Kick-off: hand-taught painting robot with a three-station carousel

We run finishing booths inside furniture factories, and we build and maintain the equipment ourselves. Skilled painters are scarce. We want a five-axis robot that a painter teaches by leading its gun through one coat, and a carousel with three turning stations to bring it the work. We'll build 30 a year.

**Work.** Chair frames up to 450 mm square, 900 mm tall and 15 kg, with their feet 550 to 750 mm above the floor.

**Robot.** It carries 3 kg on an ISO 9409-1-31.5-4-M5 flange. Main axes run at 120°/s, wrist axes at 360°/s, the carousel at 40°/s and the stations at 180°/s. The gun must aim 100° up, down and to either side of the forearm, and repeat its path within 3 mm. Leading it may take 50 N at the hand, with the full 3 kg on.

**Booth.** The carousel and its work must turn within a 3.6 m circle. The whole may weigh 700 kg and stands free, because we may not drill the floor. The booth is ventilated, Zone 2. It supplies 400 V three-phase, 3 kW for the machine, and air at 6 bar.

**Handling.** People will lean on a fixture with 400 N, push the forearm with 250 N and pull the teaching handle with 100 N.

**Safety.** ISO 10218 applies. If power or air fails, or someone presses stop, nothing may drop.

**Service.** Our technicians must be able to change wearing parts in the booth with hand tools.

**Cost.** Direct cost is to stay under €60,000, without the control cabinet.

We have a general fabrication and machine shop with painting and assembly. Our regular suppliers cover castings, forgings, extrusions, plastics moulding and forming, printing, gears, heat treatment, plating and electronics.

## Design

**Standing inside the carousel**

The floor that we may not drill settles the layout. A robot beside its carousel would stand on a base of its own, and either could creep and spoil the taught path. With the robot in the middle, both share one base, and the gun sprays outward, away from the other two chairs. The station axes lie 1,256 mm from the centre, and a fixture at its widest setting adds 325 mm, so the carousel sweeps about 3.2 m of the 3.6 m allowed.

So the base is a fixed box, 880 by 600 mm. A crossed roller bearing on a pedestal carries the robot's waist. Round it, a slewing ring carries the carousel, and the arm's cables rise through the hollow waist hub, which has a 100 mm bore.

The floor may not be drilled, so the feet stand wide, at 746 by 700 mm. Someone leaning with 400 N on the outermost spike, 1.55 m out, tips the machine by 400 × (1.55 − 0.35) = 480 N m, and a 15 kg chair adds 133 N m. An estimated 529 kg holds it with 529 × 9.81 × 0.35 = 1,816 N m. A stretched arm on the same side takes roughly 300 N m of that.

**An arm that a painter can lead**

Leading the arm against its gears fails at once. The shoulder's reduction is 40 × 3 = 120, so each 0.1 N m of drag at the motor would become 12 N m at the joint. I put an air-released tooth clutch after each gearhead. Springs engage it, so loss of air couples the link to its braked motor. The joint encoder sits on the link side and records the path with the clutch open.

The links' weight must also vanish from the painter's hand. Counterweights would add inertia. Springs would suit only one gun. Two air cylinders of 63 mm bore balance the arm instead, and a regulator knob trims each one to the gun. At about 5.3 bar the shoulder's cylinder pulls 1,750 × 5.3 / 6 = 1,546 N on a 78 mm lever, up to 121 N m. Burst valves guard the cylinder ports, and pressure switches keep the clutches engaged if a cylinder is empty.

A motor at the elbow would put 5.7 kg of motor and gearhead 920 mm out, adding 51 N m at the shoulder. I leave it in the turret, and a crank of 215 mm radius works the 900 mm forearm through a push rod. The wrist drives sit at the root of the lower arm and work through 5 mm pitch belts inside the links, away from the spray.

For the top of a 900 mm chair, with the gun level and 200 mm off, the lower arm leans back about 34° of its 35°. For the feet, a level gun would need the wrist closer than the folded arm allows, 623 mm from the shoulder. Pitched 50° down, the wrist is about 810 mm away, and that works.

**Torque, joint by joint**

A 750 W motor gives 2.39 N m, a 200 W one 0.64 N m, and gearheads and belts pass about 88 %.

- Shoulder: 2.39 × 120 × 0.88 = 252 N m, rated 250. Stretched out without air, it needs about 155 N m: 117 for 13 kg at the elbow, and an estimated 38 for the 30 kg arm, since its shaft, pulley and drives sit at the root.
- Elbow: the motor could give 202 N m, and I rate it at 150. Forearm, wrist and payload need about 103 N m.
- Waist: 202 N m, rated 200. Against some 50 kg m², it reaches 120°/s in about half a second.
- Pitch: 0.64 × 40 × 0.88 = 22.5 N m, rated 22. Three kilograms at 370 mm need 10.9 N m.
- Yaw: rated 16 N m. The same load needs 10.5 N m with its axis level.
- Carousel: 2.39 × 30 × 6.6 × 0.65 = 308 N m, through a worm gearbox, a belt and a 20-tooth pinion on 132 teeth.

The crank sits beside the turret and the rod in the plane of the arm, so the cross pin reaches over 258 mm. At the elbow's 200 N m peak, with the links opened to 122°, the rod stands only 29° off the crank's line and carries 200 / (0.215 × sin 29°) = 1.92 kN. That bends the 35 mm pin at the crank to 118 MPa, so it is 42CrMo4 and tapers toward the rod. The crank's two angular contact bearings have centres 40 mm apart, and the nearer to the arm sees about 1.92 × 308 / 40 = 14.8 kN from the rod, against 32 kN static. Belt and balancer add about 5 kN at most.

**Thirty sets of pieces**

At 30 a year and €60,000, patterns and moulds for big pieces don't pay. Base, turret and carousel are laser-cut mild steel, bent or rolled and welded, with bearing seats machined afterwards. The links are aluminium: 4 mm plates and 3 mm webs in the lower arm, 3 mm sheet in the forearm. The two keys that drive the arm bear at 61 MPa if they share evenly the 385 N m of a push on the arm without air. They run in a replaceable C45 hub, bolted and dowelled into the aluminium.

The carousel's arms are closed boxes, 146 by 97 mm, with 4 mm flanges and 3 mm webs. A solid section would weigh over 100 kg an arm and break the 700 kg limit. The box takes 550 N at the station with about 5 MPa in bending and 4 MPa in torsion.

The turret's cover and the wrist drives' cover are vacuum formed ABS with drafted sides, because one raised tool each is cheap. Belt and pinion guards are sintered PA12 and need no tool. Shafts are turned; the shoulder shaft, the elbow's axle, the rod's upper pin and the pins in bronze bushes are hardened and ground as well.

I buy the motors, gearheads, clutches, bearings, belts, gears, cylinders, slip ring and gun. Nearly all the electrical parts come sealed and certified for Zone 2, which avoids purging the housings. Two drive sizes serve all five axes.

**Hoses, assembly and service**

A through-bore slip ring feeds the station motors. A conduit loops from the column to the wrist drives, a hose bows round the elbow, and paint and air come from overhead to a long loop at the gun. An earth lead follows the arm to the gun, and a carbon brush earths each table.

The base is built first, with its bearings, carousel drive and hub, then the turret and waist drive. Cartridge, shoulder shaft and lower arm follow, then crank, drives and belts. The forearm comes from the bench with its wrist fitted, and the carousel arms bolt on last. Wrist belts are open, with tensioning locks, and change through two hatches in the lower arm and the forearm's under cover, with the links in place. The main belts are endless, and screws tension them.

**Check against the brief**

- Chair size: met. A 450 mm frame on 30 mm legs has their middles 420 mm apart, and spikes fixed at 312 mm would leave it on a board. So each spike slides along its cross bar and is clamped by a screw from below. They stand 312 to 420 mm apart one way and 320 to 420 mm the other; closer-set legs need a board across them. Reach: met at the top and foot positions worked above, with only 1° to spare at the top; a chair turned corner first needs the gun pitched down there. Feet height: met, 662 mm.
- Swept circle: met, 3.2 m with the chair centred on its station, and 3.5 m with the 600 by 540 mm board that is drawn off centre on the third.
- Mass: met by estimate, 529 kg, to be weighed. Standing free: met in the static case; hard stops are to be tested.
- Payload and flange: met by the torques above.
- Speeds: met with each axis moving alone. The shoulder and pitch motors turn at 2,400 rpm of their 3,000, and the carousel's at 1,320. The crank turns with both links, so with shoulder and elbow at full speed the same way the elbow motor would need (120 + 120) / 6 × 96 = 3,840 rpm. The elbow also turns the wrist's belts, so with elbow and pitch both at full speed the pitch motor would need 3,200 rpm. The pitch also turns the yaw's mitre gears, so with all three at full speed the yaw motor would need (360 + 360 + 120) / 6 × 30 = 4,200 rpm. The control slows such moves.
- Aim: up and down met, 120°. Sideways partly missed: yaw is 120° with the gun in line with the forearm, but below 100° once the gun points more than about 21° under the forearm's line, and only 22° at 76° under. There the gun's bracket would meet the fork. The stations must turn the work instead.
- Repeatability: to be tested. Mitre gear backlash of 0.04 mm at 22.5 mm radius is 0.8 mm at the nozzle.
- Hand force: to be tested. The wrist has no balancer, so 3 kg puts about 35 N in the hand. That lift also takes 35 × 0.92 = 32 N m off the 155 that the stretched arm needs, which leaves 123, within the 1,750 × 0.078 = 137 N m of the shoulder's cylinder at 6 bar. Friction comes on top, so the margin to 50 N is thin.
- 400 N on a fixture: met. With a corner spike only 165 mm out, a slide 30 mm wide would see 205 MPa against a yield of 235, and would tip on its beam unless the lever clamped it with 400 × 0.141 / 0.015 = 3.8 kN. So the slide and the clamp bar are 90 mm wide, on a beam of 100 by 40 mm tube. With the spikes at their widest, 210 mm out both ways, the slide's slot runs past the beam's end. There 28 N m of bending gives 32 MPa and 84 N m of torsion 56, together about 102. Against tipping the lever must clamp with 400 × 0.165 / 0.045 = 1.5 kN, which takes about 2.4 N m, or under 40 N on its 66 mm. The cross bar sees about 60 MPa and the 25 mm spindle 77. The spindle's bearings, 24.5 mm between centres, see 400 × 0.297 / 0.0245 = 4.8 kN against 5.85 kN static. The slide is 8 mm thick, because a thicker one would lift its clamping lever, 2 mm below the spikes' tips, into a board laid on them.
- 250 N on the forearm: partly missed. Sideways at the handle plate, with the arm stretched, it puts about 320 N m on the waist, past its peak of 250. At the wrist end, 1.59 m out, it is about 400, which the waist's gearhead, belt and brake must be chosen to hold. Downward at the handle plate it is met while the balancers have air. It puts 83 N m on the forearm at the rod's lug, where the section sees under 10 MPa, and 230 and 130 N m on shoulder and elbow, inside their peaks of 300 and 200. Without air these become 230 + 155 = 385 and 130 + 103 = 233 N m, so the gearheads, belts and brakes of both must hold that, and rod and crank carry a sixth more. At the wrist end the push is missed downward too: the elbow sees 250 × 0.9 = 225 N m with air and 328 without, and its drive must hold that. The cross pin then sees 193 MPa and the crank's nearer bearing 24 kN before the belt's share, so rod, crank and bearings must be worked out again for it. 100 N on the handle: partly missed. The spigot sees 105 MPa and the gun's bracket about 140 MPa with 3 kg on, which both carry; the tool shaft's two bearings, 9 mm between centres, would see (32 + 10.5) / 0.009 = 4.7 kN, past the 3.5 kN or so that a 7002 bears at rest. Back to back they stand on a wider base; either that is shown to be enough, or they must be larger or further apart. With the clutches engaged, the pull puts up to 100 × 0.32 = 32 N m on the yaw and 100 × 0.39 = 39 on the pitch, since the hand is also 0.23 m below the wrist. With the load the yaw sees 32 + 10.5 = 42.5 N m. The mitre gears put the yaw's torque on the pitch drive as well: with the gun yawed 45°, a slanting pull has a lever of 0.55 m on it and the load one of 0.43 m, so it sees up to 55 + 13 = 68 N m. Both are past their peaks of 25 and 35. Both wrist drives must be chosen for it, clutches and belts included. Whether a 12 mm belt can hold 68 / 0.038 = 1,790 N is to be checked first, since the links have hardly any room for a wider one.
- Supply: met by calculation. All axes at rated torque and speed, with one station turning, take about 2.1 kW before motor losses. Air is 6 bar.
- Zone 2: the bought electrical parts are certified; the whole machine, with our own board in its box and the earth brushes, is still to be assessed. The teaching grip's plug and socket are a certified pair with a clip that only a tool opens, because an ordinary pair could be pulled apart live and spark. ISO 10218, and holding on a stop or loss of supply: to be tested. Brakes and spring-engaged clutches provide the hold.
- Service in the booth: met for the wrist belts; times for the others are to be tested.
- Cost: not costed; pieces, bought parts and assembly must be added up against the €60,000 before release. Welded sheet, vacuum forming, printed guards and shared drives serve it.

**Still open**

The model that follows doesn't have the stronger drives yet.

- Needed before release: the drives of all five axes, chosen to hold the pushes above; the push rod, the crank and the bearings of crank and tool shaft, worked out for them; and the direct cost, added up.
- For you to decide: may the stations turn the work wherever the yaw falls short?

design.py (build123d, millimetres) builds the pieces and their assembly, and ends with product, the parts list, where each made piece names the folder of its shop programs. Its other words: bodies: what moves as one, the first standing still; joins: how the copies of a body hold; joints: a tree, each at 0 in the pose drawn; loops: pins that close a linkage; couples: gears, screws, belts and cables; cables: drawn only; order: each copy with the way it comes from, and how far; show: about six seconds of the product at work; carries: the load of its use; yearly: how many are made in a year; spec: the ratings, loads, sizes and flows of such a product; drives: what moves each axis; tools: tool points with their payload. Part 1 of 7:

FILE: design.py
"""Five-axis hand-taught painting robot with air balancers, on a carousel with three turning stations."""

import functools
import math
from collections import defaultdict
from contextlib import contextmanager
from types import SimpleNamespace

from build123d import *


def polar(radius, angle, about=(0, 0)):
    return about[0] + radius * math.cos(math.radians(angle)), about[1] + radius * math.sin(math.radians(angle))


def ring(d, count, start=0, about=(0, 0)):
    return [polar(d / 2, start + 360 * k / count, about) for k in range(count)]


def grid(xs, ys):
    return [(x, y) for x in xs for y in ys]


def belt_centres(pitch, teeth, large, small):
    """The distance between two pulleys that an endless belt of so many teeth spans."""
    r1, r2, centres = large * pitch / math.tau, small * pitch / math.tau, teeth * pitch / 3
    for _ in range(20):
        a = math.asin((r1 - r2) / centres)
        centres = (teeth * pitch - math.pi * (r1 + r2) - 2 * a * (r1 - r2)) / (2 * math.cos(a))
    return centres


SHOULDER_Z = 790
ARM_LENGTH, FOREARM_LENGTH, CRANK_RADIUS = 920, 900, 215
ARM_PLANE = -160  # the middle of both links, along the shoulder axis
ARM_ANGLE, FOREARM_ANGLE, CRANK_ANGLE, WRIST_ANGLE = 115, -21, 8, -7.5  # from the horizontal
CAPSULE_ANGLE = 152

# ---- Fits and threads
PITCH = {3: 0.5, 4: 0.7, 5: 0.8, 6: 1, 8: 1.25, 10: 1.5, 12: 1.75, 16: 2, 24: 3}
CLEAR = {3: 3.4, 4: 4.5, 5: 5.5, 6: 6.6, 8: 9, 10: 11, 12: 13.5, 16: 17.5, 24: 26}
HEAD = {3: 5.5, 4: 7, 5: 8.5, 6: 10, 8: 13, 10: 16, 12: 18}  # ISO 4762
BUTTON = {3: 5.7, 4: 7.6, 5: 9.5, 6: 10.5, 8: 14}  # ISO 7380
NUTS = {4: (7, 3.2), 5: (8, 4.7), 6: (10, 5.2), 24: (36, 21.5)}  # ISO 4032: across flats, height
THIN_NUTS = {12: (18, 6), 24: (36, 12)}  # ISO 4035
KEYS = {14: (5, 5, 3), 15: (5, 5, 3), 16: (5, 5, 3), 18: (6, 6, 3.5), 19: (6, 6, 3.5), 25: (8, 7, 4), 35: (10, 8, 5), 45: (14, 9, 5.5)}  # DIN 6885 by shaft: width, height, depth in the shaft
BEARINGS = {"6001": (12, 28, 8), "6002": (15, 32, 9), "7002": (15, 32, 9), "6005": (25, 47, 12), "6205": (25, 52, 15), "6805": (25, 37, 7), "71916": (80, 110, 16), "32008": (40, 68, 19)}
PLAY = 0.04  # off a shaft or spigot that slides into its bore
PILOT_PLAY = 0.1  # at a looser pilot
PRESS = 0.02  # off the seat of a bearing's outer ring: N7
KEY_PLAY = 0.3  # over a key
LEAD = 0.5  # lead-in chamfers

# ---- Drives of the five axes
MAIN = SimpleNamespace(frame=80, pilot=70, circle=90, screw=6, shaft=19, motor=126, gear_d=90, gear=85, nose=50, face_circle=96, face_screw=6, out=25, stub=40, plate=8,
                       clutch_d=90, clutch=52, port=26, disc=60, gap=1, bore=25, pitch=8, teeth=30, row=25, belt=21, length=34, hub=44, end_screw=8)
SMALL = SimpleNamespace(frame=60, pilot=50, circle=70, screw=5, shaft=14, motor=100, gear_d=64, gear=68, nose=36, face_circle=54, face_screw=4, out=16, stub=32, plate=6,
                        clutch_d=66, clutch=44, port=33, disc=38, gap=0.5, bore=15, pitch=5, teeth=48, row=15, belt=12, length=32, hub=28, end_screw=5)
ENCODER, MOTOR_FLANGE, SOCKET_WIDTH, SOCKET_HEIGHT, FITTING, FLANGE_CORNER = 10, 8, 28, 12, 14, 7
ENCODER_RING, READ_HEAD, READ_GAP, READ_SCREWS, READ_SINK = 40.7, (25, 35), 0.2, (17, 28), 3.2  # a bearingless ring and its sealed head, both ENCODER thick
TENSION_SLOT = 8  # 4 each way: 3 for a weldment, 0.4 for the belt's length, and the rest stretches it
MAIN.seat, SMALL.seat = (size.plate + size.clutch + ENCODER + size.gap for size in (MAIN, SMALL))  # of the pulley, over the gearhead's face
JACK, JACK_SCREW, JACK_GAP = SimpleNamespace(width=16, thick=12, height=12, rise=6, thread=6), 25, 8  # tensions a belt
BELT_LOCK, ARM_LOCK_X, FOREARM_LOCK_X = (80, 9, 5), 520, 440  # length, height over and under the pitch line; from the first pulley
BELT_FORMS = {8: (0.7, 1.5, 3.4, 5.2), 5: (0.6, 1.2, 2.1, 3.2)}  # by pitch: pitch line over the pulley, back over the pitch line, tooth height, tooth width
WHEEL_TEETH, WHEEL_PILOT, WHEEL_CIRCLE, WHEEL_WEB = 90, 116, 136, 10
WAIST_BELT, SHOULDER_BELT, ELBOW_BELT, CAROUSEL_BELT, ARM_BELT, FOREARM_BELT = 130, 160, 185, 86, 374, 408  # teeth
WAIST_CENTRES, SHOULDER_CENTRES, ELBOW_CENTRES = (belt_centres(MAIN.pitch, n, WHEEL_TEETH, MAIN.teeth) for n in (WAIST_BELT, SHOULDER_BELT, ELBOW_BELT))
CAROUSEL_CENTRES = belt_centres(MAIN.pitch, CAROUSEL_BELT, MAIN.teeth, MAIN.teeth)
ARM_CENTRES = belt_centres(SMALL.pitch, ARM_BELT, SMALL.teeth, SMALL.teeth)
WAIST_GEAR, SHOULDER_GEAR, ELBOW_GEAR, PITCH_GEAR, YAW_GEAR, CAROUSEL_GEAR = 32, 40, 32, 40, 30, 30

# ---- Ranges, and the buffers that end them when the arm is led by hand. Each is struck square on its face
WAIST_RANGE, SHOULDER_RANGE, ELBOW_RANGE, CRANK_RANGE, PITCH_RANGE, YAW_RANGE = [-90, 90], [-10, 100], [-4, 78], [-55, 55], [-133, 107], [-120, 120]
OVERRUN, ELBOW_OVERRUN = 2, 1  # degrees from the end of a range to its buffer
LARGE_BUFFER, BUFFER, SMALL_BUFFER, SHORT_BUFFER = (SimpleNamespace(d=d, length=length, thread=thread, stud=stud) for d, length, thread, stud in ((40, 50, 10, 14), (30, 32, 10, 14), (15, 15, 4, 10), (15, 8, 4, 10)))
WAIST_STOP = SimpleNamespace(width=40, thick=30, height=55, rise=30, thread=10, radius=180)
SPINE_STOP = SimpleNamespace(width=30, thick=20, height=32, rise=17, thread=10, radius=98)
ELBOW_STOP = SimpleNamespace(width=20, thick=20, height=25, rise=16.5, thread=4, radius=150)
WRIST_STOP = SimpleNamespace(width=15, thick=10, height=16, rise=8, thread=4, radius=56, apart=101)
STOP_ARM, STOP_LUG, STOP_LUG_END, ARM_LUG_ANGLE = (60, 20), 30, 10, -51  # width and thickness at the waist; square bar on arm and crank, and where it ends
PIN_SLEEVE, STRIKE_PAD, STRIKE_X = (21.4, 38, 40), (36, 8), 182  # on the cross pin, and behind the arm's web where that meets it
PITCH_PIN, YAW_PIN, YAW_SLEEVE, YAW_STOP_R = (8.5, 14), (6, 20, 13), (12, 8), 27  # diameter and length; the yaw pin begins at this radius

# ---- Base
BASE_X, BASE_Y, BASE_CORNER, BASE_WALL = 440, 300, 12, 6  # half sizes
BASE_BOTTOM, DECK_TOP, DECK = 75, 470, 15
DECK_UNDER = DECK_TOP - DECK
BASE_HEIGHT = DECK_UNDER - BASE_BOTTOM
END_HALF = 215  # where the sides' returns meet the end plates
WINDOW, PANEL, PANEL_THICK = (340, 260), (400, 320), 2
PANEL_SCREWS = grid((-185, 0, 185), (-145, 145)) + grid((-185, 185), (0,))
CONNECTORS, CONNECTOR_HOLE, CONNECTOR_SCREWS = [(70, 95), (70, -95)], (112, 36), grid((-65, 65), (-16, 16))
CONNECTOR_HEIGHT, CONNECTOR_DEPTH = 98, 10
AIR_INLET, INLET_THREAD = (-90, -95), 16
EARTH_STUD, INNER_EARTH_STUD, ARM_EARTH_STUD = (398, 190), (-385, -200), (-350, -200)  # x and z on the front wall, x and y under the deck
LEDGE, LEDGE_LENGTH, BOTTOM_PLATE = (40, 8), 800, 4
LEDGE_Y, LEDGE_SCREWS = BASE_Y - BASE_WALL - LEDGE[0] / 2, (-360, -120, 120, 360)
BRACKET_WIDTH, BRACKET_DEPTH, BRACKET_LEG, BRACKET_THICK, BRACKET_TOP = 110, 100, 45, 6, 108
FOOT_X, FOOT_Y, FOOT_D, FOOT_STEM, FOOT_HEIGHT = BASE_X - BASE_CORNER - BRACKET_WIDTH / 2, 350, 115, 24, 192  # both legs of a bracket lie on the wall's flat
REGULATORS, REGULATOR_NECK, REGULATOR_PORT = [(-135, -10), (-70, -10)], 39, (34, 30)  # on the connector panel, knobs outside
MANIFOLD_AT, MANIFOLD, MANIFOLD_SCREWS = (340, 130), (154, 52, 18), grid((-87, 87), (-18, 18))  # length, width and height of the ports; behind the service panel
BOX_AT, BOX, BOX_WALL, BOX_FLOOR, BOX_LID, BOX_GLAND = (330, -120), (230, 140, 55), 3, 6, 5, (18, 20, 22)  # the board's box; a gland's diameter, length and height
BOX_SCREWS, BOX_LID_SCREWS = grid((-123, 123), (-45, 45)), grid((-108, 108), (-63, 63))
BOARD_AT, BOARD, BOARD_SCREWS, STANDOFF, STANDOFF_STUD = (10, 10), (180, 100, 1.6), grid((-85, 85), (-45, 45)) + grid((-40, 2, 44), (-30,)) + [(-70, 0)], 12, 4
TERMINALS = {"cabinet": (-42, 11), "sensor": (4, 5), "encoders": (23, 5), "arm": (56, 7)}  # along the board's front edge: x, and the cable's diameter
SIDE_TERMINALS = {"manifold": (10, 7), "balancers": (-22, 5)}  # along its left edge: y, and the cable's diameter

# ---- Waist
WAIST_BEARING = SimpleNamespace(bore=160, d=295, width=35, race=228, inner_circle=184, outer_circle=270, screws=12, sink=11)
PEDESTAL_D, PEDESTAL, PEDESTAL_RECESS, PEDESTAL_BORE, DECK_HOLE = 320, 25, 3, 240, 212
PEDESTAL_SEAT = WAIST_BEARING.d + PILOT_PLAY
JIG_HOLE, PEDESTAL_JIG = 5.5, ring(308, 4, 45)  # by which the welding jig holds a piece
WAIST_BEARING_Z = DECK_TOP + PEDESTAL - PEDESTAL_RECESS
HUB_FLANGE_Z, HUB_FLANGE, HUB_PILOT, HUB_BORE = WAIST_BEARING_Z + WAIST_BEARING.width, 6, 130, 100
WAIST_WHEEL_ANGLE, HUB_DOWEL, HUB_DOWELS = 32, 6, ring(146, 2, 90)
WAIST_DRIVE_Z, WAIST_POSTS, POST_D, WAIST_SLOT, WAIST_PLATE = 318, grid((-50, 50), (-85, 85)), 30, 10, (160, 210, 15, (10, 0))
WAIST_BELT_Z = WAIST_DRIVE_Z + MAIN.seat  # underside of both pulleys
WAIST_WEB_TOP, WHEEL_SPACER = WAIST_BELT_Z + 8 + WHEEL_WEB, 8
WAIST_HUB_END = WAIST_WEB_TOP + WHEEL_SPACER + STOP_ARM[1]

# ---- Carousel
SLEWING = SimpleNamespace(bore=505, race=575, inner_circle=535, outer_circle=620, height=52, step=10, module=5, teeth=132, screws=12, sink=11)
DECK_RECESS, DECK_RECESS_FROM, SLEWING_SEAT = 2, 498, SLEWING.race + PILOT_PLAY  # milled after welding
SLEWING_Z = DECK_TOP - DECK_RECESS
SLEWING_TOP = SLEWING_Z + SLEWING.step + SLEWING.height
SLIP_RING = SimpleNamespace(bore=330, d=430, foot_d=490, foot=8, circle=464, height=52, ear=240, peg=8)
PINION_TEETH, PINION_WIDTH, PINION_Z, PINION_ANGLE, CAROUSEL_BELT_ANGLE = 20, 40, 482, -30, -51
PINION_AT = polar(SLEWING.module * (SLEWING.teeth + PINION_TEETH) / 2, PINION_ANGLE)
COUNTER_CIRCLE, COUNTER_PILOT, COUNTER_LENGTH, CAROUSEL_BELT_Z = 82, 64, 66, 372
WORM_AT, WORM_CENTRES, WORM_Z, WORM_MOTOR_X = polar(CAROUSEL_CENTRES, CAROUSEL_BELT_ANGLE, PINION_AT), 45, 280, 345
WORM_PLATE, WORM_PLATE_HALF, WORM_PLATE_SCREWS, WORM_PAD_SCREWS = 8, 68, grid((-45, 0, 45), (-54, 54)), grid((115, 145), (-22, 22))  # from the motor's axis
WORM_SLOT, WORM_FACE_SCREWS = 11, ring(58, 4, 45)  # the gearbox slides to tension its belt, by 3.5 each way along it
HOOD_WALL, HOOD_EAR, HOOD_GAP, HOOD_FLOOR = 3, (14, 4), 4, 4  # guards over pinion and belt
PINION_HOOD, BELT_HOOD, BELT_WINDOW_FROM = (62, 63), (48, 56), (355, -250)  # radius and height; x in the front wall and y in the end
BELT_LIFT = 14  # room in the base's window to lift the belt over the gearbox's pulley
SENSOR_AT, FLAG = polar(400, 180), (30, 14)
CAROUSEL_TOP, HUB_PLATE, SEAT_PLATE = 560, 8, 25
SEAT = CAROUSEL_TOP - HUB_PLATE - SLEWING_TOP  # milled after welding; the rest of the plate is a pilot in the gear ring
HUB_RADIUS, HUB_HOLE, HUB_COVE, LOBE_END = 480, 540, (668, -125, 200), 695
SKIRT, SKIRT_INSET, SKIRT_BOTTOM, SKIRT_END = 3, 1, 480, 595
SEAT_GAP_ANGLE, SEAT_BOLTS = -65, (15, 45, 75, 105)
BEAM_CENTRE, BEAM_RADIUS, BEAM_WIDTH, BEAM_ROOT, BEAM_TIP = (680, 165), 565, 146, 440, 75  # the curved arms
BEAM_BOTTOM, BEAM_TOP, BEAM_FLANGE, BEAM_WEB, BEAM_LIP = 440, 537, 4, 3, 3
ROOT_Y = BEAM_CENTRE[1] - BEAM_RADIUS
STATION = (BEAM_CENTRE[0] + BEAM_RADIUS, BEAM_CENTRE[1])
PAD, PAD_X, PAD_SCREWS = (250, 120, 15), 565, grid((-105, -35, 35, 105), (-42, 42))
CAP_THICK, CAP_BEND, CAP_LEG, CAP_SCREWS = 4, 8, 30, (-25, 25)
SPINDLE_CIRCLE, SPINDLE_PILOT, SPINDLE_FLANGE, SPINDLE_HOUSING, SPINDLE_END, GEARMOTOR = 78, 56, 8, 33, 18, 62
BRUSH_AT, BRUSH_THREAD = (SPINDLE_CIRCLE / 2, 0), 8  # earths the table, and with it the work
TABLE_D, TABLE, TABLE_Z, RIM_D, TABLE_RIM = 230, 6, 574, 228, (2, 32)
FIXTURE_BEAM, FIXTURE_LENGTH, LEVER_X, LEVER_ANGLE = (40, 4, 100), 280, 95, 35  # the beam's height, wall and width
CLAMP_BAR = (230, 90, 8)  # inside the fixture's beam
SLIDE, CROSS_BAR, CROSS_LENGTH, SPIKE_Y, SPIKE_D, SPIKE, SPIKE_TIP = (145, 90, 8), (40, 4), 460, 156, 20, 42, 6
SPIKE_X, SPIKE_RANGE = 165, (160, 210)  # where the slides are clamped, and where they can be
SPIKE_SPREAD = (156, 210)  # where the spikes can be clamped along their cross bars, from the middle
FIXTURE_TOP = TABLE_Z + TABLE + FIXTURE_BEAM[0]
CARD, CARD_AT, CHAIR_AT, CHAIR_ANGLE = (600, 540, 4), (85, -45), (67, -77), 7

# ---- Turret; lengths along the shoulder axis count toward the capsule cover
TURRET_FLANGE_D, TURRET_FLANGE, TURRET_ROUND = 440, 25, 10
TURRET_Z = HUB_FLANGE_Z + HUB_FLANGE
COLUMN_D, COLUMN_WALL, GLAND_Z, GLAND_ANGLE = 180, 5, 612, 190
BARREL_R, TAIL_R, CAPSULE_LENGTH, SKIN = 137, 76, 490, 4
TAPER = math.degrees(math.asin((BARREL_R - TAIL_R) / CAPSULE_LENGTH))
BARREL_BACK, BARREL_FRONT, BARREL_LEG, SEAM = -92, 95, 45, 125
RIM, RIM_WIDTH, RIM_FROM, BACK_COVER = 8, 18, 70, 2
SPINE, SPINE_END, SPINE_WINDOW = 15, 344, [(160, 0, 60), (255, 0, 40)]
CARTRIDGE_SEAT, CARTRIDGE_FLANGE, CARTRIDGE_CIRCLE, CARTRIDGE_BACK, CARTRIDGE_FRONT = 88, (132, 12), 114, -72, 178
SPINE_JIG = [(-112, 0), *grid((130,), (-90, 90))]
CARTRIDGE_FACE = (134, 1)  # diameter and depth; cut with the seat once the turret is welded
FLANGE_SEAT = CARTRIDGE_FACE[1] - SPINE / 2
LEVER_WAY = 24  # in the spine, in line with the shoulder's lever pin: a drift holds the rod eye there as the arm goes on
PIVOT_X, PIVOT_D, PIVOT_BOSS_D, CYLINDER_Z, EYE, EYE_PLAY = 324, 20, 30, 50, 16, 0.1  # balancers
LEVER_PIN = SimpleNamespace(d=16, collar=30, stud=21.5, relief=4, end_screw=5, tommy=(6, 9))
SHOULDER_LEVER, ELBOW_LEVER = (78, 66), (72, 211)  # radius, and angle from the link
SHOULDER_STROKE, ELBOW_STROKE, CYLINDER_DEAD, BUSH_WALL = 100, 125, 124, 2
ELBOW_SINK, ELBOW_SEAT_FROM = 27, 444  # the elbow drive lies one belt deeper, on a seat of its own
CLUTCH_WINDOW = [(ELBOW_CENTRES + x, y, r) for x, y, r in ((24, -21, 26), (14, 26, 36), (-14, 26, 36), (-24, -21, 26))]
OUTER_ROW = SEAM + MAIN.seat
INNER_ROW = OUTER_ROW - ELBOW_SINK
MOTOR_CAP, MOTOR_CAP_FROM, CAP_SLEEVE, COVER_SEAL = (72, 24), 424, 8.5, (4, 6)  # over the end of the elbow's motor; foam round the drive plate
COVER_GAP, COVER_WALL, COVER_FACE, COVER_ROUND, COVER_DRAFT = 6, 3.1, 240, 58, 3
COVER_SCREWS, COVER_SCREW_UP, COVER_BLOCK = (90, 270, 450), 10, (20, 15, 16)  # along the flanks; length, height, depth
PLATE_HOLE, PLATE_CABLES, GROMMET = 160, (336, 55), 22
SEAM_BAR, SEAM_BAR_AT, SEAM_BAR_SCREWS = (30, 6, 170), 32, (-66, -22, 22, 66)

# ---- Crank and push rod
CRANK_Z, CRANK, CRANK_RING, CRANK_ROOT, CRANK_EYE, CRANK_POCKET = 98, 25, 95, 31, 24, (160, 50, 26, 8)
POCKET_CORNER = 6
CRANK_SPIGOT, CRANK_HUB_D, GUARD_D, GUARD, GUARD_CIRCLE = 120, 152, 260, 2, 160
CROSS_PIN_D, CROSS_PIN_NECK, CROSS_PIN_TAPER, CROSS_PIN_SEAT, CROSS_PIN_SCREW = 35, 22, 110, 12, 16
ROD_END_D = 12  # bore in the ball (H7)
ROD_END_TH = 12  # thread
ROD_END_PITCH = 1.75  # thread pitch
ROD_END_B = 16  # ball width
ROD_END_C = 12  # eye width
ROD_END_HEAD = 32  # eye diameter
ROD_END_BALL = 22.23  # ball diameter
ROD_END_H = 54  # ball's centre to the end of the stud
ROD_END_TL = 33  # thread length
ROD_TUBE, ROD_WALL, ROD_SPREAD, ROD_TIP, ROD_KNEE, ROD_RUNGS, ROD_OVER = 25, 2, 69, (30, 25), 520, (535, 400), 22
ROD_START = sum(ROD_TIP)
ROD_SLANT = math.degrees(math.atan2(ROD_SPREAD - ROD_TUBE / 2 - 1, ROD_KNEE - ROD_START))
ROD_BUSH_D = 17

# ---- Lower arm: x toward the elbow, y to the rear
ARM_WIDTH, ARM_PLATE, ARM_WEB, WELD_LIP = 120, 4, 3, 1.5
ARM_NEAR, ARM_FAR = ARM_PLANE + ARM_WIDTH / 2, ARM_PLANE - ARM_WIDTH / 2
ARM_HUB_R, ARM_TOP_R, ARM_KNEE, ARM_COVE = 142, 58, (150, 135, 60), (290, 150)
FRONT_WEB_END, REAR_WEB_END = 740, 890
ARM_FLANGE_D, ARM_FLANGE, ARM_BOSS_D, ARM_BOSS, ARM_SEAT = 260, 22, 124, 12, 45
ARM_HUB = SimpleNamespace(d=70, length=49, flange_d=120, flange=12, circle=102, dowel=8)  # of steel, keyed on the shaft and let into the arm's flange
ARM_KEY_ANGLE = 1  # sets the shoulder wheel's teeth to its belt
YAW_SKEW, PITCH_SKEW = 1, 8.5  # of the belts in the lower arm
YAW_MOTOR, PITCH_MOTOR = (polar(ARM_CENTRES, 180 - a, (ARM_LENGTH, 0)) for a in (YAW_SKEW, PITCH_SKEW))
DRIVE_FRAME, DRIVE_SCREWS = 8, [(-52, -30), (-40, 55), (40, 135), (168, 158), (174, 70), (160, -30), (45, -52)]
POD_FOOT = [(-85, -60), (60, -80), (195, -42), (200, 175), (120, 265), (-10, 225), (-95, 70)]  # cover of the wrist drives
POD_TOP = [(-48, -20), (60, -36), (156, -28), (164, 160), (108, 213), (20, 180), (-48, 70)]
POD_HEIGHT, POD_WALL, POD_LIP, POD_KNEE, POD_ROUND, POD_GLAND = 200, 2.9, 14, (60, 3.5), 10, (75, 222)
GEARHEAD_CUP = (80, 70)  # sets each wrist drive to the row of its belt
HATCH, HATCH_LAP, HATCH_THICK, HATCHES = (84, 46), 14, 3, [(300, 55, 90), (625, 0, 0)]  # hand holes to the wrist belts' pulleys and locks
ELBOW_AXLE, ELBOW_CAP, CAP_SPIGOT, CAP_NOSE = 25, (44, 6), 28, (16, 7)
ARM_CLIP_X, ARM_HOSE_D = 590, 14
HOSE_SLOT_X, HOSE_SLOT, HOSE_WAY, HOSE_NOTCH = 410, 60, 16, (20, 40)  # the hose leaves the arm by a slot, and dives under the forearm by a notch in the web's end

# ---- Forearm: x toward the wrist, y up
FOREARM_WIDTH, FOREARM_SHEET, FOREARM_END, FOREARM_UNDER = 100, 3, 860, -62
FOREARM_INNER = FOREARM_WIDTH / 2 - FOREARM_SHEET
FOREARM_TAIL_R, FOREARM_CREST, FOREARM_NOSE, TOP_END = 56, (62, 72, 12), 62, 822
RAIL, RAIL_FROM, RAIL_TO, COVER_FROM, COVER_TO, UNDER_COVER = 10, 135, 830, 185, 652, 1.5  # ahead of the cover, the gun's bracket swings into the forearm
UNDER_SCREWS = [COVER_FROM + 15 + 62 * k for k in range(8)]
BOSS_D, BOSS_FLANGE = 50, (64, 5)
LUG_AT = polar(CRANK_RADIUS, CRANK_ANGLE - FOREARM_ANGLE)
LUG_R, LUG_FOOT, LUG_WIDTH, LUG_SCREWS = 19, 40, 90, grid((-24, 24), (-30, 30))
ROLLER_AT, ROLLER_D = (112, 18), 35
INNER_BELT, OUTER_BELT = 13, 31  # where the rows of pulleys begin, from the middle
BELT_GUARD = SimpleNamespace(half=41.2, wall=1.5, inner=29, plate=2, seam=-64, boss=12, screws=[(x, -12) for x in (690, 790)])  # shuts each wrist belt in, from the cover's end to its pulley
PULLEY_GUARD, PULLEY_GUARD_SCREWS, GUARD_PLAY = (30.5, 46.5), ring(66, 3), 0.3  # where its wall and its floor begin, from the middle
CLIPS, SLEEVE_D, INNER_CLIP_X = (385, 742), 30, 270
SLEEVE_FROM, SLEEVE_TO, TUBES_PART = (119, 150), (765, 86), (783, 88)
LOOP_D, LOOP_FROM, LOOP_RISE, LOOP_CREST = 18, (800, 110, -25), (825, 156, -77), (945, 300, -325)  # the hose to the gun, on the forearm; it leans to the far side, where it has room to coil as the gun pitches up
LOOP_BROW, LOOP_DROP, LOOP_TO = (152, 65, -185), (140, -32, -38), (147, -62, 0)  # and on the tool
LOOP_TUBES, LOOP_EARTH, LOOP_TAIL, TUBES_LEVEL_X = [(3.5, -2), (-3.5, -2), (0, 4)], (5.5, 4), 20, 170  # where tubes and earth lead lie in its ties, how far they run on in line, and where the tubes reach the gun's bar
VALVE_AT, VALVE, VALVE_SCREWS = (710, 3), (84, 44, 22), (-22, 22)
GRIP_SOCKET_AT, GRIP_SOCKET, GRIP_SCREWS = (520, -46), (70, 16, 5), (-26, 26)
GRIP_AT, GRIP_CLIP_SCREWS, GRIP_PLUG_AT, FOREARM_EARTH = (620, -14), (-12, 12), (400, -12), (795, 12)  # the teaching grip is parked on the far side
GRIP = SimpleNamespace(d=36, length=104, x=200, rake=20, held=62, pod=(70, 120, 38), screws=(135, 195))  # from its socket: the hand is under the gun, and carries it as a painter's does
SHOE, SOCKET_PLAY, PLUNGER, MOUNT_SWITCH, MOUNT_X = (215, 25, 20), 0.05, SimpleNamespace(thread=8, length=15, pin=4, travel=4, knob=18), (40, 20, 14), 100

# ---- Wrist: x toward the nozzle, y up
CHEEK, CHEEK_FROM, CHEEK_BORE, CHEEK_SCREWS = 5, -95, 44, grid((-80, -56), (-18, 18))
CHEEK_WINDOW = (46, 54, -24, 24)
DISC_D, DISC, DISC_SCREWS = 84, 8, ring(66, 6, 30)
DRUM_D, DRUM_WIDTH, DRUM_FLAT, DRUM_FLOOR, DRUM_WALL = 122, 60, -54, -30, 6
BEARING_BOSS, BEARING_SHOULDER = 40, 28  # round the 6002 bearings of drum and lid, which reach into the pulleys
DRUM_ROOM, OUTPUT_WAY = (62, 62, 8, (0, 1)), 27
LID_D, LID_CIRCLE, PITCH_CIRCLE = 100, 90, 52
WRIST_SHAFT, BEVEL_TEETH, BEVEL_MODULE, BEVEL_FRONT, BEVEL_BACK = 15, 18, 2.5, 14, 25
RETAINER, RETAINER_CIRCLE = (50, 3), 41
TOOL_FACE, TOOL_D, TOOL_CIRCLE, TOOL_RECESS, TOOL_DOWEL = -80, 40, 31.5, 20, 5  # tool flange ISO 9409-1-31.5-4-M5
CROSS_SHAFT_ANGLE, YAW_PULLEY_PHASE = 23.5, 1  # set the mitre gears in mesh, and the pulley's teeth to its belt
GUN_BRACKET, GUN_BRACKET_WIDTH, GUN_BRACKET_HEAD, GUN_DROP, GUN_BRACKET_END = 8, 28, 44, ((66, TOOL_FACE), (114, -134)), 214
EDGE_GUARD = SimpleNamespace(wall=2, lap=6, start=33, end=104)  # clear, on the bracket's neck: the buffers of pitch and yaw together
GUN_BAR, GUN_BAR_FROM, GUN_BAR_TO, SPIGOT_X, BAR_SCREWS = (36, 10), 126, 397, 140, (178, 204)
GUN_X, GUN, GUN_SCREWS, NOZZLE_X = 356, (72, 44, 44), (-22, 0, 22), 440
TUBE_CLIP_X, GUN_EARTH = 212, (262, 12)
SPIGOT = SimpleNamespace(square=12, d=16, tenon=7.5, collar=20, height=8, length=18, latch=10)  # square in the bracket and in the grip's shoe, whose plunger enters its cross hole
GUN_Y = GUN_DROP[1][1] + GUN_BAR[1]


# ---- Sketches and features
BASE = (Align.CENTER, Align.CENTER, Align.MIN)
ORIGIN = [(0, 0)]


def course(knots, inset=0, closed=False):
    """Lines (start, end) and arcs (start, middle, end) round circles (x, y, r); r > 0 turns left. inset moves the course to its left."""
    knots = [(k[0], k[1], (k[2] if len(k) > 2 else 0) - inset) for k in knots]
    runs = []
    for a, b in zip(knots, knots[1:] + (knots[:1] if closed else [])):
        heading = math.degrees(math.atan2(b[1] - a[1], b[0] - a[0]) + math.asin((a[2] - b[2]) / math.dist(a[:2], b[:2])))
        runs.append((polar(a[2], heading - 90, a), polar(b[2], heading - 90, b), heading, b))
    steps = []
    for k, (start, end, heading, knot) in enumerate(runs):
        steps.append((start, end))
        if knot[2] and (closed or k < len(runs) - 1):
            after = runs[(k + 1) % len(runs)]
            turn = (after[2] - heading) % 360 if knot[2] > 0 else -((heading - after[2]) % 360)
            steps.append((end, polar(knot[2], heading - 90 + turn / 2, knot), after[0]))
    return steps


def edges_of(steps):
    return [Edge.make_line(*s) if len(s) == 2 else Edge.make_three_point_arc(*s) for s in steps]


def outline(knots, inset=0):
    """The face inside a closed course that runs anticlockwise."""
    return Face(Wire(edges_of(course(knots, inset, closed=True))))


def strip(knots, thickness, inset=0):
    """The section of a bent sheet that lies to the left of an open course."""
    right, left = course(knots, inset), [s[::-1] for s in course(knots, inset + thickness)[::-1]]
    return Face(Wire(edges_of([*right, (right[-1][-1], left[0][0]), *left, (left[-1][-1], right[0][0])])))


def rounded(points, radius):
    """Knots that round the corners of a convex outline."""
    knots = []
    for before, here, after in zip(points[-1:] + points, points, points[1:] + points[:1]):
        a, b = (Vector(*before) - Vector(*here)).normalized(), (Vector(*after) - Vector(*here)).normalized()
        centre = Vector(*here) + (a + b) * (radius / a.cross(b).length)
        knots.append((centre.X, centre.Y, radius))
    return knots


def panel(width, height, radius, at=(0, 0)):
    return outline([(at[0] + sx * (width / 2 - radius), at[1] + sy * (height / 2 - radius), radius) for sx, sy in ((1, 1), (-1, 1), (-1, -1), (1, -1))])


def slot(d, length, at=(0, 0), angle=0):
    return outline([(*polar(side * length / 2, angle, at), d / 2) for side in (1, -1)])


def polygon(points):
    return Face(Wire.make_polygon([Vector(*p) for p in points]))


def lathe(steps, lead=LEAD):
    """Half the section of a turned piece: (diameter, z) up its outside and down its bore, with a lead-in on each square outer corner."""
    corners, points = [Vector(d / 2, 0, z) for d, z in steps], []
    for before, here, after in zip(corners[-1:] + corners, corners, corners[1:] + corners[:1]):
        a, b = here - before, after - here
        if lead and here.X and a.cross(b).Y < 0 and abs(a.dot(b)) < 1e-6 and min(a.length, b.length) >= 2.5 * lead:
            points += [here - a.normalized() * lead, here + b.normalized() * lead]
        else:
            points.append(here)
    return Face(Wire.make_polygon(points))


def prism(sketch, z0, z1, mode=Mode.ADD):
    extrude(sketch.moved(Location((0, 0, z0))), amount=abs(z1 - z0), dir=(0, 0, 1 if z1 > z0 else -1), mode=mode)


def pocket(sketch, z0, z1):
    prism(sketch, z0, z1, Mode.SUBTRACT)


def block(x0, x1, y0, y1, z0, z1, mode=Mode.ADD):
    with Locations(((x0 + x1) / 2, (y0 + y1) / 2, (z0 + z1) / 2)):
        Box(abs(x1 - x0), abs(y1 - y0), abs(z1 - z0), mode=mode)


def bosses(d, points, z0, z1, on=Location(), mode=Mode.ADD):
    with Locations(*[on * Location((x, y, min(z0, z1))) for x, y in points]):
        Cylinder(d / 2, abs(z1 - z0), align=BASE, mode=mode)


def holes(d, points, z0, z1, on=Location()):
    bosses(d, points, z0, z1, on, Mode.SUBTRACT)


def countersinks(screw, points, face, depth, on=Location()):
    """Holes for ISO 10642 screws, from the face inward by depth (negative: downward)."""
    holes(CLEAR[screw], points, face, face + depth, on)
    with Locations(*[on * Location((x, y, face), (180 if depth < 0 else 0, 0, 0)) for x, y in points]):
        Cone(1.12 * screw, screw / 2, 0.62 * screw, align=BASE, mode=Mode.SUBTRACT)


def counterbores(screw, points, face, depth, sink, on=Location()):
    holes(CLEAR[screw], points, face, face + depth, on)
    holes(HEAD[screw] + 1.5, points, face, face + math.copysign(sink, depth), on)


def facing(origin, normal, x_dir=None):
    """A frame whose z points along the normal."""
    return Plane(origin, x_dir=x_dir, z_dir=normal).location


def key_frame(shaft, z):
    """The floor of a keyway, with x along the shaft."""
    return facing((shaft / 2 - KEYS[shaft][2], 0, z), (1, 0, 0), (0, 0, 1))


def keyway(shaft, z, length, angle=0):
    """The seat of a square-ended key, which bears along its whole length."""
    width, height, _ = KEYS[shaft]
    extrude(slot(width, length).moved(Rot(0, 0, angle) * key_frame(shaft, z)), amount=height, dir=(*polar(1, angle), 0), mode=Mode.SUBTRACT)


def fitted_key(shaft, z, length):
    """The round-ended key that a bought shaft comes with."""
    width, height, _ = KEYS[shaft]
    extrude(slot(width, length - width).moved(key_frame(shaft, z)), amount=height, dir=(1, 0, 0))


def keyed_bore(shaft, z0, z1, two=False):
    width, height, depth = KEYS[shaft]
    reach = shaft / 2 - depth + height + KEY_PLAY
    holes(shaft, ORIGIN, z0, z1)
    block(-reach * two, reach, -width / 2, width / 2, z0, z1, Mode.SUBTRACT)


def tapped_block(size):
    """Welded on by its foot, toward -y; a buffer or jack screw stands on its face, at the origin."""
    with BuildPart() as piece:
        block(-size.width / 2, size.width / 2, -size.rise, size.height - size.rise, -size.thick, 0)
        holes(size.thread, ORIGIN, -size.thick, 0)
    return piece.part


def drill_points(d, points, z, on=Location()):
    """The cones under holes that end at z."""
    with Locations(*[on * Location((x, y, z), (180, 0, 0)) for x, y in points]):
        Cone(d / 2, 0, 0.29 * d, align=BASE, mode=Mode.SUBTRACT)


def sector(r0, r1, a0, a1):
    middle = (a0 + a1) / 2
    return Face(Wire(edges_of([(polar(r0, a0), polar(r1, a0)), (polar(r1, a0), polar(r1, middle), polar(r1, a1)), (polar(r1, a1), polar(r0, a1)), (polar(r0, a1), polar(r0, middle), polar(r0, a0))])))


def tooth_flank(module, teeth, backlash):
    """(radius, half angle) of an involute tooth from root to tip."""
    pitch, involute = module * teeth / 2, lambda a: math.tan(a) - a
    base = pitch * math.cos(math.radians(20))
    half = (math.pi * module / 2 - backlash) / (2 * pitch) + involute(math.radians(20))
    return [(r, math.degrees(half - involute(math.acos(min(base / r, 1))))) for r in (pitch + module * k for k in (-1.25, -0.5, 0, 0.5, 1))]


def gear_points(flank, teeth):
    return [polar(r, 360 * k / teeth + side * a) for k in range(teeth) for side in (-1, 1) for r, a in flank[::-side]]


def pulley_radius(pitch, teeth):
    return pitch * teeth / math.tau - BELT_FORMS[pitch][0]


def pulley_section(pitch, teeth):
    """A toothed pulley's section, with a groove on +x."""
    _, _, height, width = BELT_FORMS[pitch]
    tip = pulley_radius(pitch, teeth)
    groove = [(tip, math.degrees((width / 2 + 0.25) / tip)), (tip - height - 0.2, math.degrees((width / 4 + 0.35) / tip))]
    return polygon(gear_points(groove, teeth))


# ---- Base
SIDE_COURSE = [(-BASE_X, -END_HALF), (BASE_CORNER - BASE_X, BASE_CORNER - BASE_Y, BASE_CORNER), (BASE_X - BASE_CORNER, BASE_CORNER - BASE_Y, BASE_CORNER), (BASE_X, -END_HALF)]
WAIST_DRIVE_AT = (-WAIST_CENTRES, 0)
SLIP_RING_LEAD = polar(192, 135)
PINION_HOOD_SCREWS = [polar(PINION_HOOD[0] + 6, a) for a in (-60, 60)]


def shifted(points, by):
    return [(x + by[0], y + by[1]) for x, y in points]


def make_deck():
    with BuildPart() as deck:
        prism(panel(2 * BASE_X, 2 * BASE_Y, BASE_CORNER), 0, DECK)
        holes(DECK_HOLE, ORIGIN, 0, DECK)
        pocket(Face(Wire.make_circle(SLEWING_SEAT / 2), [Wire.make_circle(DECK_RECESS_FROM / 2)]), DECK - DECK_RECESS, DECK)
        holes(COUNTER_PILOT + PILOT_PLAY, [PINION_AT], 0, DECK)
        holes(25, [SLIP_RING_LEAD], 0, DECK)
        holes(10, ring(WAIST_BEARING.outer_circle, WAIST_BEARING.screws) + ring(SLEWING.inner_circle, SLEWING.screws), 0, DECK)
        holes(8, ring(COUNTER_CIRCLE, 4, 45, PINION_AT), 0, DECK)
        holes(6, [*ring(SLIP_RING.circle, 4, 45), INNER_EARTH_STUD, ARM_EARTH_STUD], 0, DECK)
        holes(5, PINION_HOOD_SCREWS, 0, DECK, Pos(*PINION_AT, 0) * Rot(0, 0, PINION_ANGLE))
        holes(12, [SENSOR_AT], 0, DECK)
    return deck.part


def make_base_rear():
    with BuildPart() as side:
        prism(strip(SIDE_COURSE, BASE_WALL), 0, BASE_HEIGHT)
    return side.part


MOTOR_WINDOW = [(WORM_MOTOR_X + x, -BASE_Y, WORM_Z - BASE_BOTTOM + z) for x, z in ((-60, -44), (47, 44))]  # passes the carousel motor
BELT_WINDOW = [(BELT_WINDOW_FROM[0], -BASE_Y, CAROUSEL_BELT_Z - BASE_BOTTOM - 4), (BASE_X, BELT_WINDOW_FROM[1], CAROUSEL_BELT_Z - BASE_BOTTOM + MAIN.row + 4 + BELT_LIFT)]


def make_base_front():
    wall = facing((WORM_MOTOR_X, -BASE_Y, WORM_Z - BASE_BOTTOM), (0, -1, 0), (1, 0, 0))
    (x0, _, z0), (x1, _, z1) = MOTOR_WINDOW
    with BuildPart() as side:
        prism(strip(SIDE_COURSE, BASE_WALL), 0, BASE_HEIGHT)
        extrude(panel(x1 - x0, z1 - z0, 5, ((x0 + x1) / 2 - WORM_MOTOR_X, 0)).moved(wall), amount=-BASE_WALL, mode=Mode.SUBTRACT)
        holes(6, WORM_PLATE_SCREWS, -BASE_WALL, 0, wall)
        holes(6, [(EARTH_STUD[0] - WORM_MOTOR_X, EARTH_STUD[1] - WORM_Z)], -BASE_WALL, 0, wall)
        block(*(v for pair in zip(*BELT_WINDOW) for v in pair), Mode.SUBTRACT)
    return side.part


def make_base_end():
    with BuildPart() as end:
        block(-END_HALF, END_HALF, -BASE_HEIGHT / 2, BASE_HEIGHT / 2, 0, BASE_WALL)
        pocket(panel(*WINDOW, 20), 0, BASE_WALL)
        holes(6, PANEL_SCREWS, 0, BASE_WALL)
    return end.part


def make_ledge():
    with BuildPart() as ledge:
        block(-LEDGE_LENGTH / 2, LEDGE_LENGTH / 2, -LEDGE[0] / 2, LEDGE[0] / 2, 0, LEDGE[1])
        holes(6, grid(LEDGE_SCREWS, (0,)), 0, LEDGE[1])
    return ledge.part


FOOT_COURSE = [(BRACKET_WIDTH / 2, -BRACKET_LEG), (BRACKET_WIDTH / 2 - 14, -14, 14), (14 - BRACKET_WIDTH / 2, -14, 14), (-BRACKET_WIDTH / 2, -BRACKET_LEG)]


def make_foot_bracket():
    with BuildPart() as bracket:
        prism(strip(FOOT_COURSE, BRACKET_THICK), 0, BRACKET_DEPTH)
        holes(CLEAR[FOOT_STEM], ORIGIN, -BRACKET_THICK, 0, facing((0, 0, FOOT_Y - BASE_Y), (0, 1, 0)))
    return bracket.part


MANIFOLD_ON, BOX_ON = (Pos(*at, 0) * Rot(0, 0, -90) for at in (MANIFOLD_AT, BOX_AT))  # their ports and glands face the middle


def make_bottom_plate():
    with BuildPart() as plate:
        prism(panel(2 * (BASE_X - BASE_WALL - 1), 2 * (BASE_Y - BASE_WALL - 1), BASE_CORNER - BASE_WALL - 1), 0, BOTTOM_PLATE)
        holes(CLEAR[6], grid(LEDGE_SCREWS, (-LEDGE_Y, LEDGE_Y)), 0, BOTTOM_PLATE)
        holes(4, MANIFOLD_SCREWS, 0, BOTTOM_PLATE, MANIFOLD_ON)
        holes(4, BOX_SCREWS, 0, BOTTOM_PLATE, BOX_ON)
    return plate.part


def make_service_panel():
    with BuildPart() as sheet:
        prism(panel(*PANEL, 12), 0, PANEL_THICK)
        holes(CLEAR[6], PANEL_SCREWS, 0, PANEL_THICK)
    return sheet.part


def make_connector_panel():
    with BuildPart() as sheet:
        prism(panel(*PANEL, 12), 0, PANEL_THICK)
        holes(CLEAR[6], PANEL_SCREWS, 0, PANEL_THICK)
        for at in CONNECTORS:  # cut-out of a size 24 B heavy-duty connector
            pocket(panel(*CONNECTOR_HOLE, 3, at), 0, PANEL_THICK)
            holes(CLEAR[4], shifted(CONNECTOR_SCREWS, at), 0, PANEL_THICK)
        holes(INLET_THREAD + 0.5, [AIR_INLET], 0, PANEL_THICK)
        holes(REGULATOR_NECK + 0.5, REGULATORS, 0, PANEL_THICK)
    return sheet.part


def make_valve_board():
    with BuildPart() as board:
        block(-BOARD[0] / 2, BOARD[0] / 2, -BOARD[1] / 2, BOARD[1] / 2, 0, BOARD[2])
        holes(3.2, BOARD_SCREWS, 0, BOARD[2])
    return board.part


# ---- Waist and carousel drives
def drive_slots(at):
    """Slots in which a screw moves a gearhead to tension its belt; a key reaches its screws past the pulley."""
    pocket(slot(MAIN.nose + 0.4, TENSION_SLOT, at), 0, MAIN.plate)
    for point in ring(MAIN.face_circle, 4, 45, at):
        pocket(slot(CLEAR[MAIN.face_screw], TENSION_SLOT, point), 0, MAIN.plate)


def make_pedestal():
    with BuildPart() as pedestal:
        bosses(PEDESTAL_D, ORIGIN, 0, PEDESTAL)
        holes(PEDESTAL_BORE, ORIGIN, 0, PEDESTAL)
        holes(PEDESTAL_SEAT, ORIGIN, PEDESTAL - PEDESTAL_RECESS, PEDESTAL)
        holes(CLEAR[10], ring(WAIST_BEARING.outer_circle, WAIST_BEARING.screws), 0, PEDESTAL)
        holes(JIG_HOLE, PEDESTAL_JIG, 0, PEDESTAL)
    return pedestal.part


WAIST_WHEEL_BOLTS = ring(WHEEL_CIRCLE, 6, WAIST_WHEEL_ANGLE)


def make_waist_hub():
    seat, flange, body = WAIST_BEARING.bore - PLAY, HUB_FLANGE_Z - WAIST_HUB_END, WAIST_BEARING.bore - 4
    top, end = flange + HUB_FLANGE, WAIST_WEB_TOP - 6 - WAIST_HUB_END
    with BuildPart() as hub:
        revolve(lathe([(HUB_BORE, end), (WHEEL_PILOT - PLAY, end), (WHEEL_PILOT - PLAY, 0), (body, 0), (body, flange - 40), (seat, flange - 36), (seat, flange), (210, flange), (210, top),
                       (HUB_PILOT - PILOT_PLAY, top), (HUB_PILOT - PILOT_PLAY, top + 8), (HUB_BORE, top + 8)]), Axis.Z)
        holes(CLEAR[10], ring(WAIST_BEARING.inner_circle, WAIST_BEARING.screws, 15), flange, top)
        holes(8, WAIST_WHEEL_BOLTS, 0, 22)
        holes(HUB_DOWEL, HUB_DOWELS, top - 12, top)
        drill_points(HUB_DOWEL, HUB_DOWELS, top - 12)
    return hub.part


def make_stop_arm():
    """Clamped between the waist hub and its wheel."""
    width, thickness = STOP_ARM
    tip, cove = WAIST_STOP.radius + LARGE_BUFFER.d / 2, 20
    blend = math.sqrt((WAIST_BEARING.bore / 2 + cove + 0.2) ** 2 - (width / 2 + cove) ** 2)
    with BuildPart() as arm:
        prism(outline([(0, 0, WAIST_BEARING.bore / 2), (blend, -width / 2 - cove, -cove), (tip, 3 - width / 2, 3), (tip, width / 2 - 3, 3), (blend, width / 2 + cove, -cove)]), 0, thickness)
        holes(WHEEL_PILOT + 0.4, ORIGIN, 0, thickness)
        holes(CLEAR[8], WAIST_WHEEL_BOLTS, 0, thickness)
    return arm.part


def make_wheel_spacer():
    with BuildPart() as spacer:
        bosses(WAIST_BEARING.bore, ORIGIN, 0, WHEEL_SPACER)
        holes(WHEEL_PILOT + 0.4, ORIGIN, 0, WHEEL_SPACER)
        holes(CLEAR[8], WAIST_WHEEL_BOLTS, 0, WHEEL_SPACER)
    return spacer.part


def make_waist_stop():
    return tapped_block(WAIST_STOP)


def make_jack_block():
    return tapped_block(JACK)


def make_drive_post():
    with BuildPart() as post:
        bosses(POST_D, ORIGIN, 0, DECK_UNDER - WAIST_DRIVE_Z - MAIN.plate)
        holes(10, ORIGIN, 0, 24)
    return post.part

def make_waist_drive_plate():
    """Slides on its posts to tension the belt, and is clamped from below."""
    with BuildPart() as plate:
        prism(panel(*WAIST_PLATE), 0, MAIN.plate)
        holes(MAIN.nose + 0.4, ORIGIN, 0, MAIN.plate)
        holes(CLEAR[MAIN.face_screw], ring(MAIN.face_circle, 4, 45), 0, MAIN.plate)
        for point in WAIST_POSTS:
            pocket(slot(CLEAR[10], WAIST_SLOT, point), 0, MAIN.plate)
    return plate.part


def make_countershaft_housing():
    _, seat, width = BEARINGS["6205"]
    top = COUNTER_LENGTH
    with BuildPart() as housing:
        revolve(lathe([(seat - PRESS, 0), (COUNTER_PILOT + 2, 0), (COUNTER_PILOT + 2, top - DECK - 10), (100, top - DECK - 10), (100, top - DECK), (COUNTER_PILOT, top - DECK), (COUNTER_PILOT, top), (seat - PRESS, top),
                       (seat - PRESS, top - width), (seat - 6, top - width), (seat - 6, width), (seat - PRESS, width)]), Axis.Z)
        holes(CLEAR[8], ring(COUNTER_CIRCLE, 4, 45), top - DECK - 10, top - DECK)
    return housing.part


COUNTER_KEYS = [(MAIN.bore, MAIN.row / 2, 22), (MAIN.bore, PINION_Z - CAROUSEL_BELT_Z + PINION_WIDTH / 2, 28)]  # shaft, middle, length


def make_countershaft():
    d, collar, pinion = MAIN.bore, DECK_TOP - CAROUSEL_BELT_Z, PINION_Z - CAROUSEL_BELT_Z
    top = pinion + PINION_WIDTH - 0.5
    with BuildPart() as shaft:
        revolve(lathe([(0, 0.5), (d, 0.5), (d, collar), (32, collar), (32, pinion), (d, pinion), (d, top), (0, top)]), Axis.Z)
        for way in COUNTER_KEYS:
            keyway(*way)
        holes(8, ORIGIN, 0.5, 22.5)
        holes(8, ORIGIN, top - 22, top)
    return shaft.part


def make_worm_gear_plate():
    side = WORM_PLATE_HALF - 6
    with BuildPart() as plate:
        prism(outline([(-side, -60, 6), (side, -60, 6), (side + 18, -46, -10), (154, -30, 6), (154, 30, 6), (side + 18, 46, -10), (side, 60, 6), (-side, 60, 6)]), 0, WORM_PLATE)
        holes(MAIN.pilot + 0.4, ORIGIN, 0, WORM_PLATE)
        holes(CLEAR[6], ring(MAIN.circle, 4, 45), 0, WORM_PLATE)
        holes(CLEAR[8], WORM_PAD_SCREWS, 0, WORM_PLATE)
        for point in WORM_PLATE_SCREWS:
            pocket(slot(CLEAR[6], WORM_SLOT, point), 0, WORM_PLATE)
    return plate.part


def make_pinion_hood():
    """x points away from the slewing ring, whose teeth it clears."""
    radius, height = PINION_HOOD
    centres, tips = math.hypot(*PINION_AT), SLEWING.module * (SLEWING.teeth / 2 + 1)
    with BuildPart() as hood:
        prism(slot(2 * radius, radius, (-radius / 2, 0)), 0, height)
        bosses(HOOD_EAR[0] + 2, PINION_HOOD_SCREWS, 0, HOOD_EAR[1])
        pocket(slot(2 * (radius - HOOD_WALL), radius, (-radius / 2, 0)), 0, height - HOOD_WALL)
        holes(2 * (tips + HOOD_GAP), [(-centres, 0)], 0, height)
        holes(CLEAR[5], PINION_HOOD_SCREWS, 0, HOOD_EAR[1])
    return hood.part


WALL_X, WALL_Y = BASE_X + WORM_SLOT / 2 - 3 - WORM_AT[0], -BASE_Y - WORM_AT[1]  # the base's corner from the worm wheel's axis, with room for the hood to slide
BELT_HOOD_COURSE = [(BELT_WINDOW_FROM[0] - WORM_AT[0] - 6, WALL_Y - HOOD_GAP), (0, 0, BELT_HOOD[0]), (WALL_X + HOOD_GAP, BELT_WINDOW_FROM[1] - WORM_AT[1] + 12)]
BELT_HOOD_SHAPE = [*BELT_HOOD_COURSE, (WALL_X - BASE_CORNER, WALL_Y + BASE_CORNER, -BASE_CORNER - HOOD_GAP)]
BELT_HOOD_SCREWS = [((a[0] + b[0]) / 2, (a[1] + b[1]) / 2) for a, b in course(BELT_HOOD_COURSE, -5)[::2]] + [polar(BELT_HOOD[0] + 5, CAROUSEL_BELT_ANGLE)]


def make_hood_floor():
    (start, nose, end, corner), (left, right, tip) = BELT_HOOD_SHAPE, [(*point, HOOD_EAR[0] / 2) for point in BELT_HOOD_SCREWS]
    with BuildPart() as floor:
        prism(outline([start, left, nose, tip, nose, right, end, corner]), 0, HOOD_FLOOR)
        holes(36, ORIGIN, 0, HOOD_FLOOR)
        holes(CLEAR[5], WORM_FACE_SCREWS, 0, HOOD_FLOOR)
        holes(4, BELT_HOOD_SCREWS, 0, HOOD_FLOOR)
    return floor.part


def make_belt_hood():
    height, inside = BELT_HOOD[1], course(BELT_HOOD_COURSE, HOOD_WALL)
    with BuildPart() as hood:
        prism(outline(BELT_HOOD_SHAPE), 0, height)
        bosses(HOOD_EAR[0], BELT_HOOD_SCREWS, 0, HOOD_EAR[1])
        pocket(Face(Wire(edges_of([*inside, (inside[-1][-1], inside[0][0])]))), 0, height - HOOD_WALL)
        holes(CLEAR[4], BELT_HOOD_SCREWS, 0, HOOD_EAR[1])
    return hood.part


# ---- Carousel
def turned_by(knots, angle):
    return [(*polar(math.hypot(k[0], k[1]), math.degrees(math.atan2(k[1], k[0])) + angle), *k[2:]) for k in knots]


COVE = (*HUB_COVE[:2], -HUB_COVE[2])
LOBE = [(LOBE_END, -HUB_RADIUS), (LOBE_END, HUB_COVE[1] - HUB_COVE[2]), COVE, (0, 0, HUB_RADIUS)]
SKIRT_COURSE = [(HUB_COVE[0] + 12, HUB_COVE[1] - HUB_COVE[2] + 4), (*HUB_COVE[:2], 4 - HUB_COVE[2]), (0, 0, HUB_RADIUS), *turned_by([(SKIRT_END, -HUB_RADIUS)], 120)]
HUB_BOLTS = [polar(SLEWING.outer_circle / 2, SEAT_GAP_ANGLE + a + third) for third in (0, 120, 240) for a in SEAT_BOLTS]
PAD_BOLTS = [p for third in (0, 120, 240) for p in turned_by(shifted(PAD_SCREWS, (PAD_X, ROOT_Y)), third)]


def make_hub_plate():
    with BuildPart() as plate:
        prism(outline([k for third in (0, 120, 240) for k in turned_by([*LOBE[:1], (LOBE_END, LOBE[1][1] + 8), (*COVE[:2], COVE[2] + 8), (0, 0, HUB_RADIUS)], third)]), 0, HUB_PLATE)
        holes(HUB_HOLE, ORIGIN, 0, HUB_PLATE)
        holes(HEAD[10] + 3, HUB_BOLTS, 0, HUB_PLATE)
        countersinks(8, PAD_BOLTS, HUB_PLATE, -HUB_PLATE)
    return plate.part
